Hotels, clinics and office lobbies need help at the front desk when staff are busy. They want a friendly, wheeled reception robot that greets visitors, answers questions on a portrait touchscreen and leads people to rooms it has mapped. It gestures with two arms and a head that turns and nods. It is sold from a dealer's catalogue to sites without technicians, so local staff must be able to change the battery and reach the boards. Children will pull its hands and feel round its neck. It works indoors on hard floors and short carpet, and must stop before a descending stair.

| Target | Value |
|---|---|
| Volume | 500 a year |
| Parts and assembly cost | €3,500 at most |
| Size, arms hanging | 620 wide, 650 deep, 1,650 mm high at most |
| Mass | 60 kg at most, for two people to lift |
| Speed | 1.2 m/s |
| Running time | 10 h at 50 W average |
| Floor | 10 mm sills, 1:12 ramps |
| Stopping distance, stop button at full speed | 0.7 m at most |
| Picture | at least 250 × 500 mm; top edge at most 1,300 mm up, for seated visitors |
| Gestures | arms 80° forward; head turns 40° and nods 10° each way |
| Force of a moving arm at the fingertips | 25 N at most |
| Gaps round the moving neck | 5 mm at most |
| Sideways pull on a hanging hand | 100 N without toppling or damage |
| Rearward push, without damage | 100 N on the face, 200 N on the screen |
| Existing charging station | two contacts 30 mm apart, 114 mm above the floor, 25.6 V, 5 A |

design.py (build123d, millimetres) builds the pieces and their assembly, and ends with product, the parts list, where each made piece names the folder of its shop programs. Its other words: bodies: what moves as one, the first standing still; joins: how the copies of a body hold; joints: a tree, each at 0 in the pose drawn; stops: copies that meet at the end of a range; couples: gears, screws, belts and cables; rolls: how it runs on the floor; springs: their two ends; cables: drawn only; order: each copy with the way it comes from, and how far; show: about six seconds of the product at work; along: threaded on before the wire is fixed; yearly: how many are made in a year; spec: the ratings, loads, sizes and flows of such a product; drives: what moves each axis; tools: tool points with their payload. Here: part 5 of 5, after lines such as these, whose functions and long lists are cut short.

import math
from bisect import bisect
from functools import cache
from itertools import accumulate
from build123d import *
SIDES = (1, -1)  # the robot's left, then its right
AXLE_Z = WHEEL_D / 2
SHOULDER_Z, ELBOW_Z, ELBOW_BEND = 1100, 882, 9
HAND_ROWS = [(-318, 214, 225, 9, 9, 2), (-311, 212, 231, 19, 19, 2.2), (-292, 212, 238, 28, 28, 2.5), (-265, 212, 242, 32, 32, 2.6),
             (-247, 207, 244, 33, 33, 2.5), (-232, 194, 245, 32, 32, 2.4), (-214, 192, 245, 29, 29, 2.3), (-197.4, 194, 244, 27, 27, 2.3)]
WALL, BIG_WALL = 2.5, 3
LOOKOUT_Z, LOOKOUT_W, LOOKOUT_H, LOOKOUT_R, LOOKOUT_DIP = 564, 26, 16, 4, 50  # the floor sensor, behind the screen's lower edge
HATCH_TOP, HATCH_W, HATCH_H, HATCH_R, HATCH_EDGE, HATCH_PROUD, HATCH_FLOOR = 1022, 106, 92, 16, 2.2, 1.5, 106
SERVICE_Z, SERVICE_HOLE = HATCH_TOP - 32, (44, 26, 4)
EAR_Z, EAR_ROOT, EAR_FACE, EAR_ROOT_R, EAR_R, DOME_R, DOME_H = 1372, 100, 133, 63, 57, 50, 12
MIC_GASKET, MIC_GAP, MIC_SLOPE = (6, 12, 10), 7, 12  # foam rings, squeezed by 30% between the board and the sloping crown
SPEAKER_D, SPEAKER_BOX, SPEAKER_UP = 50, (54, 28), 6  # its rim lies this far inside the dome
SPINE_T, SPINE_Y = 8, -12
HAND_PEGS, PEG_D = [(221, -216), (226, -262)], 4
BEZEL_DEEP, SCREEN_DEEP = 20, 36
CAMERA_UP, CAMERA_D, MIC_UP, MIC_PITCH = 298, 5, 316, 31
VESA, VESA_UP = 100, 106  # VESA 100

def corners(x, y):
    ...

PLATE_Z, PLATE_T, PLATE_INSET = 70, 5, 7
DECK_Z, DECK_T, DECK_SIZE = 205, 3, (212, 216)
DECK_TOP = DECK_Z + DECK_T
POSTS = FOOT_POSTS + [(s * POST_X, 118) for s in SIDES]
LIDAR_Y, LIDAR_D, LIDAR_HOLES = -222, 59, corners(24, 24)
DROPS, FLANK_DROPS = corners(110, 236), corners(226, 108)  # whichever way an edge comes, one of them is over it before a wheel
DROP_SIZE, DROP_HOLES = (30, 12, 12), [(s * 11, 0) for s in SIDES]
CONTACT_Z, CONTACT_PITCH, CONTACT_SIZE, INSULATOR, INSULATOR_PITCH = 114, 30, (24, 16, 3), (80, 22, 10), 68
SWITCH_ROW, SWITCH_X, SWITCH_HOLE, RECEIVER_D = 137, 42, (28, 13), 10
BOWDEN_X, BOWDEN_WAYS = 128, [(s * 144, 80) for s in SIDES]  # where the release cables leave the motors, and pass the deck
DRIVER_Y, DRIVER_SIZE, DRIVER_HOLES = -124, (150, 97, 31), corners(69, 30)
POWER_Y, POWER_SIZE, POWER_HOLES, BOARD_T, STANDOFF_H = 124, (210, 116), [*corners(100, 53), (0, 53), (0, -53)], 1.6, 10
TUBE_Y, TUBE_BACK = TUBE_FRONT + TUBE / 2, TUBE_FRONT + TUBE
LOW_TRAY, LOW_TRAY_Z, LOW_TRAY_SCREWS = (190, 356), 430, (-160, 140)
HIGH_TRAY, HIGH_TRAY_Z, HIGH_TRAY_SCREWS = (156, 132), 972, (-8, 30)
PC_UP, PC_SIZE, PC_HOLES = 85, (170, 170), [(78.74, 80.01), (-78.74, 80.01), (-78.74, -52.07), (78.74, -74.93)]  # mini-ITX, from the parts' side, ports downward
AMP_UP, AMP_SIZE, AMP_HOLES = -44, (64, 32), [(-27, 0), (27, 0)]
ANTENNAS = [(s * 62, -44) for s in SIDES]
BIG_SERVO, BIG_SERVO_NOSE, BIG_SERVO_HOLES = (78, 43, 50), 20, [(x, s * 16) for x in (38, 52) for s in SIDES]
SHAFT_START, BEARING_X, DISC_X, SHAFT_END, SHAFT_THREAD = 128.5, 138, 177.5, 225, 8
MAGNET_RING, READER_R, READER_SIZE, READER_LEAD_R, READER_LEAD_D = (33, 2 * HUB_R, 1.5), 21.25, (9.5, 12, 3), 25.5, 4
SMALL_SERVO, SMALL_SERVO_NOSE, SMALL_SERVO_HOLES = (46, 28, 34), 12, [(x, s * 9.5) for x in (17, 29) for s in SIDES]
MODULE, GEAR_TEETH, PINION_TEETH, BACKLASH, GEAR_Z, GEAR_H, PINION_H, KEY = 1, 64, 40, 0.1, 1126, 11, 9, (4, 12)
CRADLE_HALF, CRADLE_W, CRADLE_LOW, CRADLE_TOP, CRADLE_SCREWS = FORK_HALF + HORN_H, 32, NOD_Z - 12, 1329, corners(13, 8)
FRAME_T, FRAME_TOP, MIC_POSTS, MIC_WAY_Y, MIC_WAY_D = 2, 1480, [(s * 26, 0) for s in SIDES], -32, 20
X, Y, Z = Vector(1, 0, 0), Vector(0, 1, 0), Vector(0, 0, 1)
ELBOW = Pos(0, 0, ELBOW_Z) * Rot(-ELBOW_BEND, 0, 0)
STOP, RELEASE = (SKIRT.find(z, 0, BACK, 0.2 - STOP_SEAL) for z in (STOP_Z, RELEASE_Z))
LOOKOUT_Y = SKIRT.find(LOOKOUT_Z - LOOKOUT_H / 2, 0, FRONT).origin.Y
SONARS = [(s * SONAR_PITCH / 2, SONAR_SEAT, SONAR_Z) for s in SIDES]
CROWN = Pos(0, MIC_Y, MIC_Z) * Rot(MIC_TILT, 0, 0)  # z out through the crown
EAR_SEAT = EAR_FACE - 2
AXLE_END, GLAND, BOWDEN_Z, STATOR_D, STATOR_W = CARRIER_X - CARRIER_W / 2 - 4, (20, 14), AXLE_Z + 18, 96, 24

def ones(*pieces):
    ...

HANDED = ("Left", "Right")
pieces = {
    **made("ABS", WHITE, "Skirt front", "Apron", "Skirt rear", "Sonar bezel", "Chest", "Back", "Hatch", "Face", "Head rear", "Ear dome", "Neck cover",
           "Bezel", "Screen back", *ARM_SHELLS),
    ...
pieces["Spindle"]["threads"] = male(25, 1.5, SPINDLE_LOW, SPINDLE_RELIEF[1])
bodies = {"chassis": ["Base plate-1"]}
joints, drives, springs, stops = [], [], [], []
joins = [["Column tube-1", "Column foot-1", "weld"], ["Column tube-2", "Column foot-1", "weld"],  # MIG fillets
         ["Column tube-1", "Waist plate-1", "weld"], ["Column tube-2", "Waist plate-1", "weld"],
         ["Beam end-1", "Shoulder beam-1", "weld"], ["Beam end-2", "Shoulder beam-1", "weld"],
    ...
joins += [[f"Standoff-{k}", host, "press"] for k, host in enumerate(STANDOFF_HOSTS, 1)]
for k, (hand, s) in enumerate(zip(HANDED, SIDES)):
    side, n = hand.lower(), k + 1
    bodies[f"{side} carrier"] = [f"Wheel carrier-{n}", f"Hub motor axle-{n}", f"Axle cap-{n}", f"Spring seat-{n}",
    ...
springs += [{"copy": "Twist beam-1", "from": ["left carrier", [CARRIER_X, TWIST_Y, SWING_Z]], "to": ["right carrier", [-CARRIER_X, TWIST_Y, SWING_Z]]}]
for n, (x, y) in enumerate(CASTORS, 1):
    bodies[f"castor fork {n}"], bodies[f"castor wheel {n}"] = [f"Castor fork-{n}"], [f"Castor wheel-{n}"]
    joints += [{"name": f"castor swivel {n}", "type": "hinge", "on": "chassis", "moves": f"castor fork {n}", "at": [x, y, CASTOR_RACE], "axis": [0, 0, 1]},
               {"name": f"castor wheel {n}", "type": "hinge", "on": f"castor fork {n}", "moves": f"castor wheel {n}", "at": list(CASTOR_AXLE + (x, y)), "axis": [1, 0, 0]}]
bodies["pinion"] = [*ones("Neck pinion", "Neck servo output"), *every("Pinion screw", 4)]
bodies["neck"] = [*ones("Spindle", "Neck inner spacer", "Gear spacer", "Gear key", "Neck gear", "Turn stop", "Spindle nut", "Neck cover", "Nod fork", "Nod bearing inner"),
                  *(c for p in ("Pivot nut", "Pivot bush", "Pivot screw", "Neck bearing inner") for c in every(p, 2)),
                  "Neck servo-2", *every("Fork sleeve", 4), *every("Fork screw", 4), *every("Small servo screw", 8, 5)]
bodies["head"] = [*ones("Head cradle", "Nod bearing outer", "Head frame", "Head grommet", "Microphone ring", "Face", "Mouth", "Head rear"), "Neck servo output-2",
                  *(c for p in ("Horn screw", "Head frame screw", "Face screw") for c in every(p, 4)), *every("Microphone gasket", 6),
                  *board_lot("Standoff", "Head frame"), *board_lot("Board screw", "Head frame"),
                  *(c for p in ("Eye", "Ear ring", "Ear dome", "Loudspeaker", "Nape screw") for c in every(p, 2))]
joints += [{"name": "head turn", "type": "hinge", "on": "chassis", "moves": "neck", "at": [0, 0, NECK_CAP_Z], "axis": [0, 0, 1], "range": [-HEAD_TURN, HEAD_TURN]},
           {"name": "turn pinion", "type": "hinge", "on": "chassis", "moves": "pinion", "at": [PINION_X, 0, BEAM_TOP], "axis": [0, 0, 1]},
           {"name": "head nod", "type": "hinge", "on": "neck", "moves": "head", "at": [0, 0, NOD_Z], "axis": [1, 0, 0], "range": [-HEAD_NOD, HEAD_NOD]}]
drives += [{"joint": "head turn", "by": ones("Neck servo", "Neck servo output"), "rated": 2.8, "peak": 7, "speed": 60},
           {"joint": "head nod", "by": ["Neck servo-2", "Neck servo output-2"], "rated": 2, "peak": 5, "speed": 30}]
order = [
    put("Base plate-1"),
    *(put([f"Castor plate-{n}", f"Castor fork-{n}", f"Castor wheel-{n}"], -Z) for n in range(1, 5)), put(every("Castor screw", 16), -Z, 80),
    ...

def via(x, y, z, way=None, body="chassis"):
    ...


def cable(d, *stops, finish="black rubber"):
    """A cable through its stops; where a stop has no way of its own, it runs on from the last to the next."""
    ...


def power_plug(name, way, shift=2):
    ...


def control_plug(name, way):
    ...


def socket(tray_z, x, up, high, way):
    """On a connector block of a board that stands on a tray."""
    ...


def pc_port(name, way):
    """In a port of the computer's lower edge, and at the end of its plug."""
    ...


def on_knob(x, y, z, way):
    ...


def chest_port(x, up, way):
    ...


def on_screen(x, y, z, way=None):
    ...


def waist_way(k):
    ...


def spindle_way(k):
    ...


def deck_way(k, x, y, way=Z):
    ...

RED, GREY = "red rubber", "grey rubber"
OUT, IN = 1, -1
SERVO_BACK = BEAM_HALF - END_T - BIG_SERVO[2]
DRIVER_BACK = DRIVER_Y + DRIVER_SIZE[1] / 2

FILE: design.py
# Rails, all from the battery (22.4 V, 30 Ah) through its protection board and 30 A fuse, the main switch and the 25 A fuse on the power board; none is shown:
#   22.4 V 1.5 A stop line, behind a 2 A fuse, the stop button and the release knob's contact: the relay's coil, the wheel driver's enable input, both wheel brakes
#                and the precharge. The button opens all of them at once, without the controller; the brakes then stop the robot from 1.2 m/s in 0.5 m, and hold it
#                on 9 degrees. With the knob turned the brakes are lifted by hand, the drives are dead, and the robot rolls with about 15 N
#                The precharge resistor has a switch of its own, which is open unless the controller holds it shut for half a second, and a 0.2 A resettable fuse
#   22.4 V 14 A  behind the 30 A relay: wheel driver (XT60, 2.5 mm2)
#   12 V 5 A     left servo rail, behind the relay and a 7.5 A fuse: left shoulder (3.3 A stalled) with its arm encoder, head turn (1.3 A)
#   12 V 5 A     right servo rail, behind the same: right shoulder with its arm encoder, head nod
#   12 V 5 A     behind a 5 A fuse: navigation computer with its fan (1.4 A)
#   12 V 5 A     behind the same, by the chest trunk: screen computer, display and amplifier (3.4 A)
#   5 V 2 A      behind the same: control board, and from it lidar, sonars, floor, range and drop sensors and dock receiver
#   25.6 V 5 A   in, from the dock contacts or the charge socket, each through its own 7.5 A fuse and ideal diode to the pack's charge port, whichever way the switch stands
# Drivers and inputs:
#   hub motors, with Hall sensors and encoders: wheel driver, by the leads out of their axles; it takes its orders from the control board over CAN
#   wheel brakes, on without current: the power board's brake output, by the brake lead to the driver's motor plugs and two cores of each motor lead
#   four servos, with drivers and encoders inside, and the two arm encoders: the control board's RS-485 bus, looped from servo to servo with their rails; no brakes
#   control board: senses stop line, battery, motor rail (a welded relay shows there) and both charging inlets by the signal lead, and the pack's charge over CAN;
#                  sonars, floor sensor and dock receiver have a lead each, and each range sensor shares one with the four drop sensors at its end of the base;
#                  floor and range sensors send their frames over a second RS-485 bus, and each drop sensor has an input of its own
#   stair edges: the floor sensor sees the floor from 0.2 to 1.1 m ahead of the castors, and wider than the wheels; from 1.2 m/s the robot stands after 0.62 m,
#                0.1 s of delay included. In reverse, on the spot and wherever that floor is not seen, the limit is 0.25 m/s: it then stands after 27 mm,
#                and one of the eight drop sensors is over an edge at least 30 mm before a castor, at whatever angle the robot meets it
#   lidar (Ethernet), control board (USB), fan: navigation computer, which an Ethernet trunk links to the screen computer
#   display with touch, camera and microphone bar (USB hub in the display), microphone ring, amplifier and loudspeakers, antennas, service panel: screen computer
# Sockets are keyed by what they carry: XT60 pins for the battery, XT60 sleeves for the wheels, XT30 for the inlets, MSTB for the pack, Mini-Fit for the servos,
# VH for 12 V, Micro-Fit for 5 V, PH for USB and the dock's receiver, and XH for stop button, brakes and signals: like plugs have like pin-outs
cables = [
    cable(4, via(-64, 198, 137, Y), via(-50, 231, 137, Y), finish=RED),  # battery to main switch
    cable(4, via(-34, 231, 137, -Y), via(-32, 214, 158, Z), via(-38, 223, 205, Z), via(-43, 195, 258, -Y), power_plug("battery", IN, 7.2), finish=RED),
    cable(4, via(-77, 198, 137, Y), via(-77, 217, 162, Z), via(-70, 216, 210, Z), via(-59, 190, 256, -Y), power_plug("battery", IN, 0)),
    cable(2.6, power_plug("battery", OUT, 0), via(-100, 160, 250, -X), via(*POSTS[-1], DECK_TOP + 3.3, -Z), finish="green rubber"),  # ties the frame to the battery's minus
    *(cable(2.6, via(s * CONTACT_PITCH / 2, 248, CONTACT_Z, -Y), via(s * 12, 222, 140, Z), via(s * 4 - 14, 225, 205, Z), via(s * 3 - 70, 184, 270 + s * 3),
            power_plug("dock", IN, 2.5 + s * 2.5), finish=finish) for s, finish in zip(SIDES, (RED, "black rubber"))),
    cable(4.5, power_plug("pack", OUT, 0), via(-64, 178, 282, Y), via(-86, 212, 210, -Z), via(-92, 216, 165, -Z), via(-92.5, 198, 137, -Y)),  # to the pack's charge port
    cable(4, via(SWITCH_X, 242, SWITCH_ROW, -Y), via(SWITCH_X, 220, 162, Z), via(36, 222, 210, Z), via(-50, 150, 290, -X), power_plug("charger", IN)),
    cable(3, via(0, 241, SWITCH_ROW, -Y), via(2, 223, 160, Z), via(6, 225, 208, Z), via(0, 150, 290, -Y), control_plug("dock", IN), finish=GREY),
    cable(4, via(*(STOP.origin - STOP.z_dir * 48), -STOP.z_dir), via(0, 84, 586, -Z), on_knob(0, 5, -44, Z)),
    cable(4, on_knob(0, -5, -44, -Z), via(-8, 96, 505, -Z), via(-40, 106, 430), via(20, 165, 320), power_plug("stop", IN, 1.2)),
    *(cable(5, via(s * BOWDEN_X, 0, BOWDEN_Z, Z, f"{hand.lower()} carrier"), via(x - s * 5, y, DECK_Z - 10, Z), via(x - s * 5, y, DECK_TOP + 20, Z),
            via(s * 72, 120, 390), on_knob(-s * 4, -9.2, -32, Y)) for hand, s, (x, y) in zip(HANDED, SIDES, BOWDEN_WAYS)),  # brake release
    cable(4, power_plug("brakes", OUT, 6), via(62, 140, 280, -Y), via(74, 20, 240), via(65, DRIVER_BACK, DECK_TOP + 14, -Y)),
    cable(3, via(66, 198, 137, Y), via(66, 216, 162, Z), via(60, 219, 210, Z), via(20, 140, 300, -Y), control_plug("battery", IN), finish=GREY),
    cable(7, power_plug("wheels", OUT, -3.6), via(48, 130, 262, -Y), via(60, 20, 234), via(52, DRIVER_BACK, DECK_TOP + 14, -Y), finish=RED),
    *(cable(6, via(s * (AXLE_END - GLAND[1]), 0, AXLE_Z, X * -s, f"{hand.lower()} carrier"), via(s * 95, -2, 98, Z), via(s * 106, -45, 150), *deck_way(k, s * 4, 0),
            via(s * 92, -104, 230), via(s * (DRIVER_SIZE[0] / 2 - 12), -112, DECK_TOP + 14, X * -s)) for k, (hand, s) in enumerate(zip(HANDED, SIDES))),
    cable(4, power_plug("5 V", OUT), via(-50, 56, 262), via(30, 32, 268), control_plug("5 V", IN)),
    cable(3.5, power_plug("signals", OUT, 8.8), via(62, 115, 300, -Y), control_plug("signals", IN), finish=GREY),
    cable(4.5, power_plug("computer", OUT), via(-52, 66, 300), via(-55, 22, 364, -Y), *pc_port("supply", IN)),
    cable(3, control_plug("CAN", OUT), via(12, 10, 258, -Z), via(6, -20, 236, -Y), via(0, DRIVER_BACK, DECK_TOP + 14, -Y), finish=GREY),
    cable(3.5, control_plug("USB", OUT), via(50, 9, 361, Z), *pc_port("USB", IN), finish=GREY),
    cable(4, via(-8, LIDAR_Y + 31, 83, Y), via(-20, -90, 83, Y), via(-40, -58, 115, Z), via(-92, -68, 172), *deck_way(1, 6, 6), via(-112, -20, 310),
          via(-78, 34, 356), via(-42, 16, 366), *pc_port("lidar", IN), finish=GREY),
    cable(3, via(-16, LIDAR_Y + 31, 83, Y), via(-30, -90, 83, Y), via(-52, -60, 115, Z), via(-98, -72, 168), *deck_way(1, 6, -5), via(-106, -25, 250),
          via(-60, 18, 275), control_plug("lidar", IN)),
    cable(3.5, via(0, -260, 56, Y), via(15, -100, 64, Y), via(30, -60, 100, Z), via(90, -68, 170), *deck_way(0, -7, -2.5), via(104, -20, 245), via(30, 22, 255),
          control_plug("front", IN), finish=GREY),
    cable(3.5, via(0, 260, 56, -Y), via(30, 10, 60, -Y), via(44, -30, 100, Z), via(88, -56, 170), *deck_way(0, -5, 5), via(110, -10, 262), via(40, 48, 330),
          control_plug("rear", IN), finish=GREY),
    *(cable(2.5, via(x - s * DROP_SIZE[0] / 4, y, PLATE_Z - 9, X * -s), via(s * 55, y, PLATE_Z - 12, X * -s), via(s * 17, math.copysign(271, y), 56, X * -s), finish=GREY)
      for x, y in DROPS for s in [math.copysign(1, x)]),
    *(cable(2.5, via(x, y + t * DROP_SIZE[0] / 4, PLATE_Z - 9, Y * t), via(s * 206, t * 160, 63), via(s * 187, t * 197, 63), via(u + s * DROP_SIZE[0] / 4, v, PLATE_Z - 9, X * -s), finish=GREY)
      for (x, y), (u, v), (s, t) in zip(FLANK_DROPS, DROPS, corners(1, 1))),
    cable(3, via(0, LOOKOUT_Y + 16, LOOKOUT_Z, Y), via(-60, -85, 520), via(-108, -20, 430), via(-80, 44, 392), via(-28, 40, 356), control_plug("floor", IN), finish=GREY),

    *(cable(3, via(x, y + 16, z, Y), via(s * 104, -45, 350), via(s * 85, 22, 338), control_plug(f"{hand.lower()} sonar", IN), finish=GREY)
      for hand, s, (x, y, z) in zip(HANDED, SIDES, SONARS)),
    cable(2, via(30, 20, LOW_TRAY_Z + PC_UP + 20, X), via(58, -4.4, LOW_TRAY_Z + PC_UP + 20, -Y), finish=RED),  # fan
    cable(5, power_plug("chest", OUT), via(-14, 62, 480, Z), *waist_way(2), via(-48, 32, 925), chest_port(-52, -20, IN)),
    cable(5, *pc_port("trunk", OUT), via(16, 24, 364, Y), via(12, 48, 395, Z), via(12, 48, 560, Z), *waist_way(4), via(45, 30, 925), chest_port(52, -20, IN), finish=GREY),
    cable(4.5, power_plug("left servos", OUT), via(8, 66, 480, Z), *waist_way(0), via(28, 42, 1000, Z), via(SERVO_BACK, 10, 1052, X)),
    cable(4.5, power_plug("right servos", OUT), via(24, 70, 480, Z), *waist_way(1), via(-28, 46, 1000, Z), via(-SERVO_BACK, 10, 1052, -X)),
    cable(3, control_plug("servos", OUT), via(28, 42, 385, Z), via(-4, 42, 560, Z), *waist_way(3), via(-10, 30, 1000, Z), via(-SERVO_BACK, 10, 1064, -X), finish=GREY),
    *(cable(2.5, via(s * DISC_X, 0, SHOULDER_Z + READER_LEAD_R, X * -s), via(s * 162, 0, SHOULDER_Z + READER_LEAD_R + 1, X * -s), via(s * 146, 30, 1126),
            via(s * 126, 52, 1105, X * -s), via(s * 100, 40, 1080), via(s * 96, BIG_SERVO[1] / 2, 1072, -Y), finish=GREY) for s in SIDES),  # arm encoders
    cable(5, via(0, HATCH_FLOOR - 22, SERVICE_Z, -Y), via(22, 56, 1020), chest_port(24, 32, IN), finish=GREY),
    cable(3, via(-SERVO_BACK, -2, 1052, X), via(SERVO_BACK, -2, 1052, X), finish=GREY),
    cable(3.5, via(SERVO_BACK, 10, 1066, -X), via(58, 46, 1105), via(66, 54, 1145, Z), via(72, SMALL_SERVO[1] / 2, 1166, -Y)),
    cable(3, via(-SERVO_BACK, -4, 1074, X), via(-22, -3, 1078), *spindle_way(2), via(-6, -12, 1246, None, "neck"), via(-5, -27, 1262, Z, "neck"),
          via(-4, -SMALL_SERVO[1] / 2, 1278, Y, "neck")),
    cable(3, chest_port(0, 32, OUT), via(2, 22, 1046, Z), *spindle_way(3), via(4, -12, 1246, None, "neck"), via(8, -27, 1268, Z, "neck"), via(4, -36, 1305, None, "head"),
          via(0, MIC_WAY_Y, CRADLE_TOP, Z, "head"), via(0, 22, 1455, Z, "head"),
          via(*(CROWN * Pos(0, 33, -MIC_GAP - BOARD_T / 2)).position, -Plane(CROWN).y_dir, "head"), finish=GREY),
    *(cable(2.5, socket(HIGH_TRAY_Z, s * 12, AMP_UP - 11, 9, OUT), via(s * 16, 24, 945, Z), via(s * 14, 26, 1040, Z), *spindle_way(k), via(s * 5, 12, 1246, None, "neck"),
            via(s * 8, 26, 1268, Z, "neck"), via(s * 45, 28, 1314, None, "head"), via(s * 88, 16, 1328, None, "head"), via(s * 88, 4, 1356, Z, "head"),
            via(s * (EAR_SEAT + SPEAKER_UP - SPEAKER_BOX[1]), 0, EAR_Z, X * s, "head"), finish=RED) for k, s in enumerate(SIDES)),
    cable(3, chest_port(52, -10, OUT), via(34, 26, 950, -Z), socket(HIGH_TRAY_Z, 0, AMP_UP - 11, 9, IN)),
    *(cable(5, chest_port(s * 52, 10, OUT), via(s * 76, 22, 1000, X * s), via(s * 97, -8, 995, -Y), via(s * 55, -68, 982), on_screen(s * 5, VESA_UP, -SCREEN_DEEP - 18, Z),
            on_screen(s * 5, VESA_UP, WALL - SCREEN_DEEP + 8, Z)) for s in SIDES),  # supply and USB
    cable(2.5, on_screen(0, CAMERA_UP - 6, -8, -Y), on_screen(0, 282, -21, -Y), on_screen(0, VESA_UP + 66, -24, -Y), finish=GREY),
    cable(2.5, on_screen(36, MIC_UP - 4.5, -4.5, -Y), on_screen(35, 290, -21, -Y), on_screen(30, VESA_UP + 66, -24, -Y), finish=GREY),
    *(cable(1.2, via(x, TUBE_BACK - 4.5, HIGH_TRAY_Z + up, -Y), via(x * 1.2, -30, 934), via(x * 1.34, -19, 942, Y), via(x * 1.1, 2, 952), socket(HIGH_TRAY_Z, x * 0.75, -14, 0, IN))
      for x, up in ANTENNAS),
]

product = {
    "name": "Reception robot", "yearly": 500, "pieces": pieces, "bodies": bodies, "joins": joins, "joints": joints, "drives": drives, "stops": stops, "springs": springs,
    "couples": [{"follows": "turn pinion", "drive": "head turn", "ratio": -GEAR_TEETH / PINION_TEETH, "between": ones("Neck pinion", "Neck gear")}],
    "rolls": {"along": [0, -1, 0], "wheels": [["left wheel", "Hub motor wheel-1"], ["right wheel", "Hub motor wheel-2"], *([f"castor wheel {n}", f"Castor wheel-{n}"] for n in range(1, 5))]},
    "tools": [{"on": f"{hand} hand front-1", "at": list((ELBOW * Pos(s * 220, 0, HAND_ROWS[0][0])).position), "payload_kg": 0} for hand, s in zip(HANDED, SIDES)],
    "cables": cables, "order": order,
    "show": [{"move": {"roll": 500}, "seconds": 1.6}, {"light": True, "move": {"head turn": 35, "right shoulder": 80}, "seconds": 1.4},
             {"move": {"head nod": 14, "right shoulder": 55}, "seconds": 0.7}, {"move": {"head nod": -8, "right shoulder": 85}, "seconds": 0.7},
             {"move": {"head turn": -35, "head nod": 0, "right shoulder": -15, "left shoulder": 70}, "seconds": 1.6},
             {"move": {"head turn": 0, "right shoulder": 0, "left shoulder": 0, "roll": 900}, "seconds": 1.4}],
    "spec": {"size": [550, 580, 1500], "grams": 49000,
             "volts": 22.4, "watts": 50, "run_hours": 10,
             "loads": [{"on": "Left spine-1", "newtons": 100, "way": [1, 0, 0], "at": list((ELBOW * Pos(HAND_PEGS[-1][0], SPINE_Y, HAND_PEGS[-1][1])).position)},  # a pull on the hand
                       {"on": "Head frame-1", "newtons": 100, "way": [0, 1, 0]},  # a push on the face; the robot tips away at less
                       {"on": "Touch display-1", "newtons": 200, "way": [0, 0, -1]}]},  # a visitor leans on the screen
}
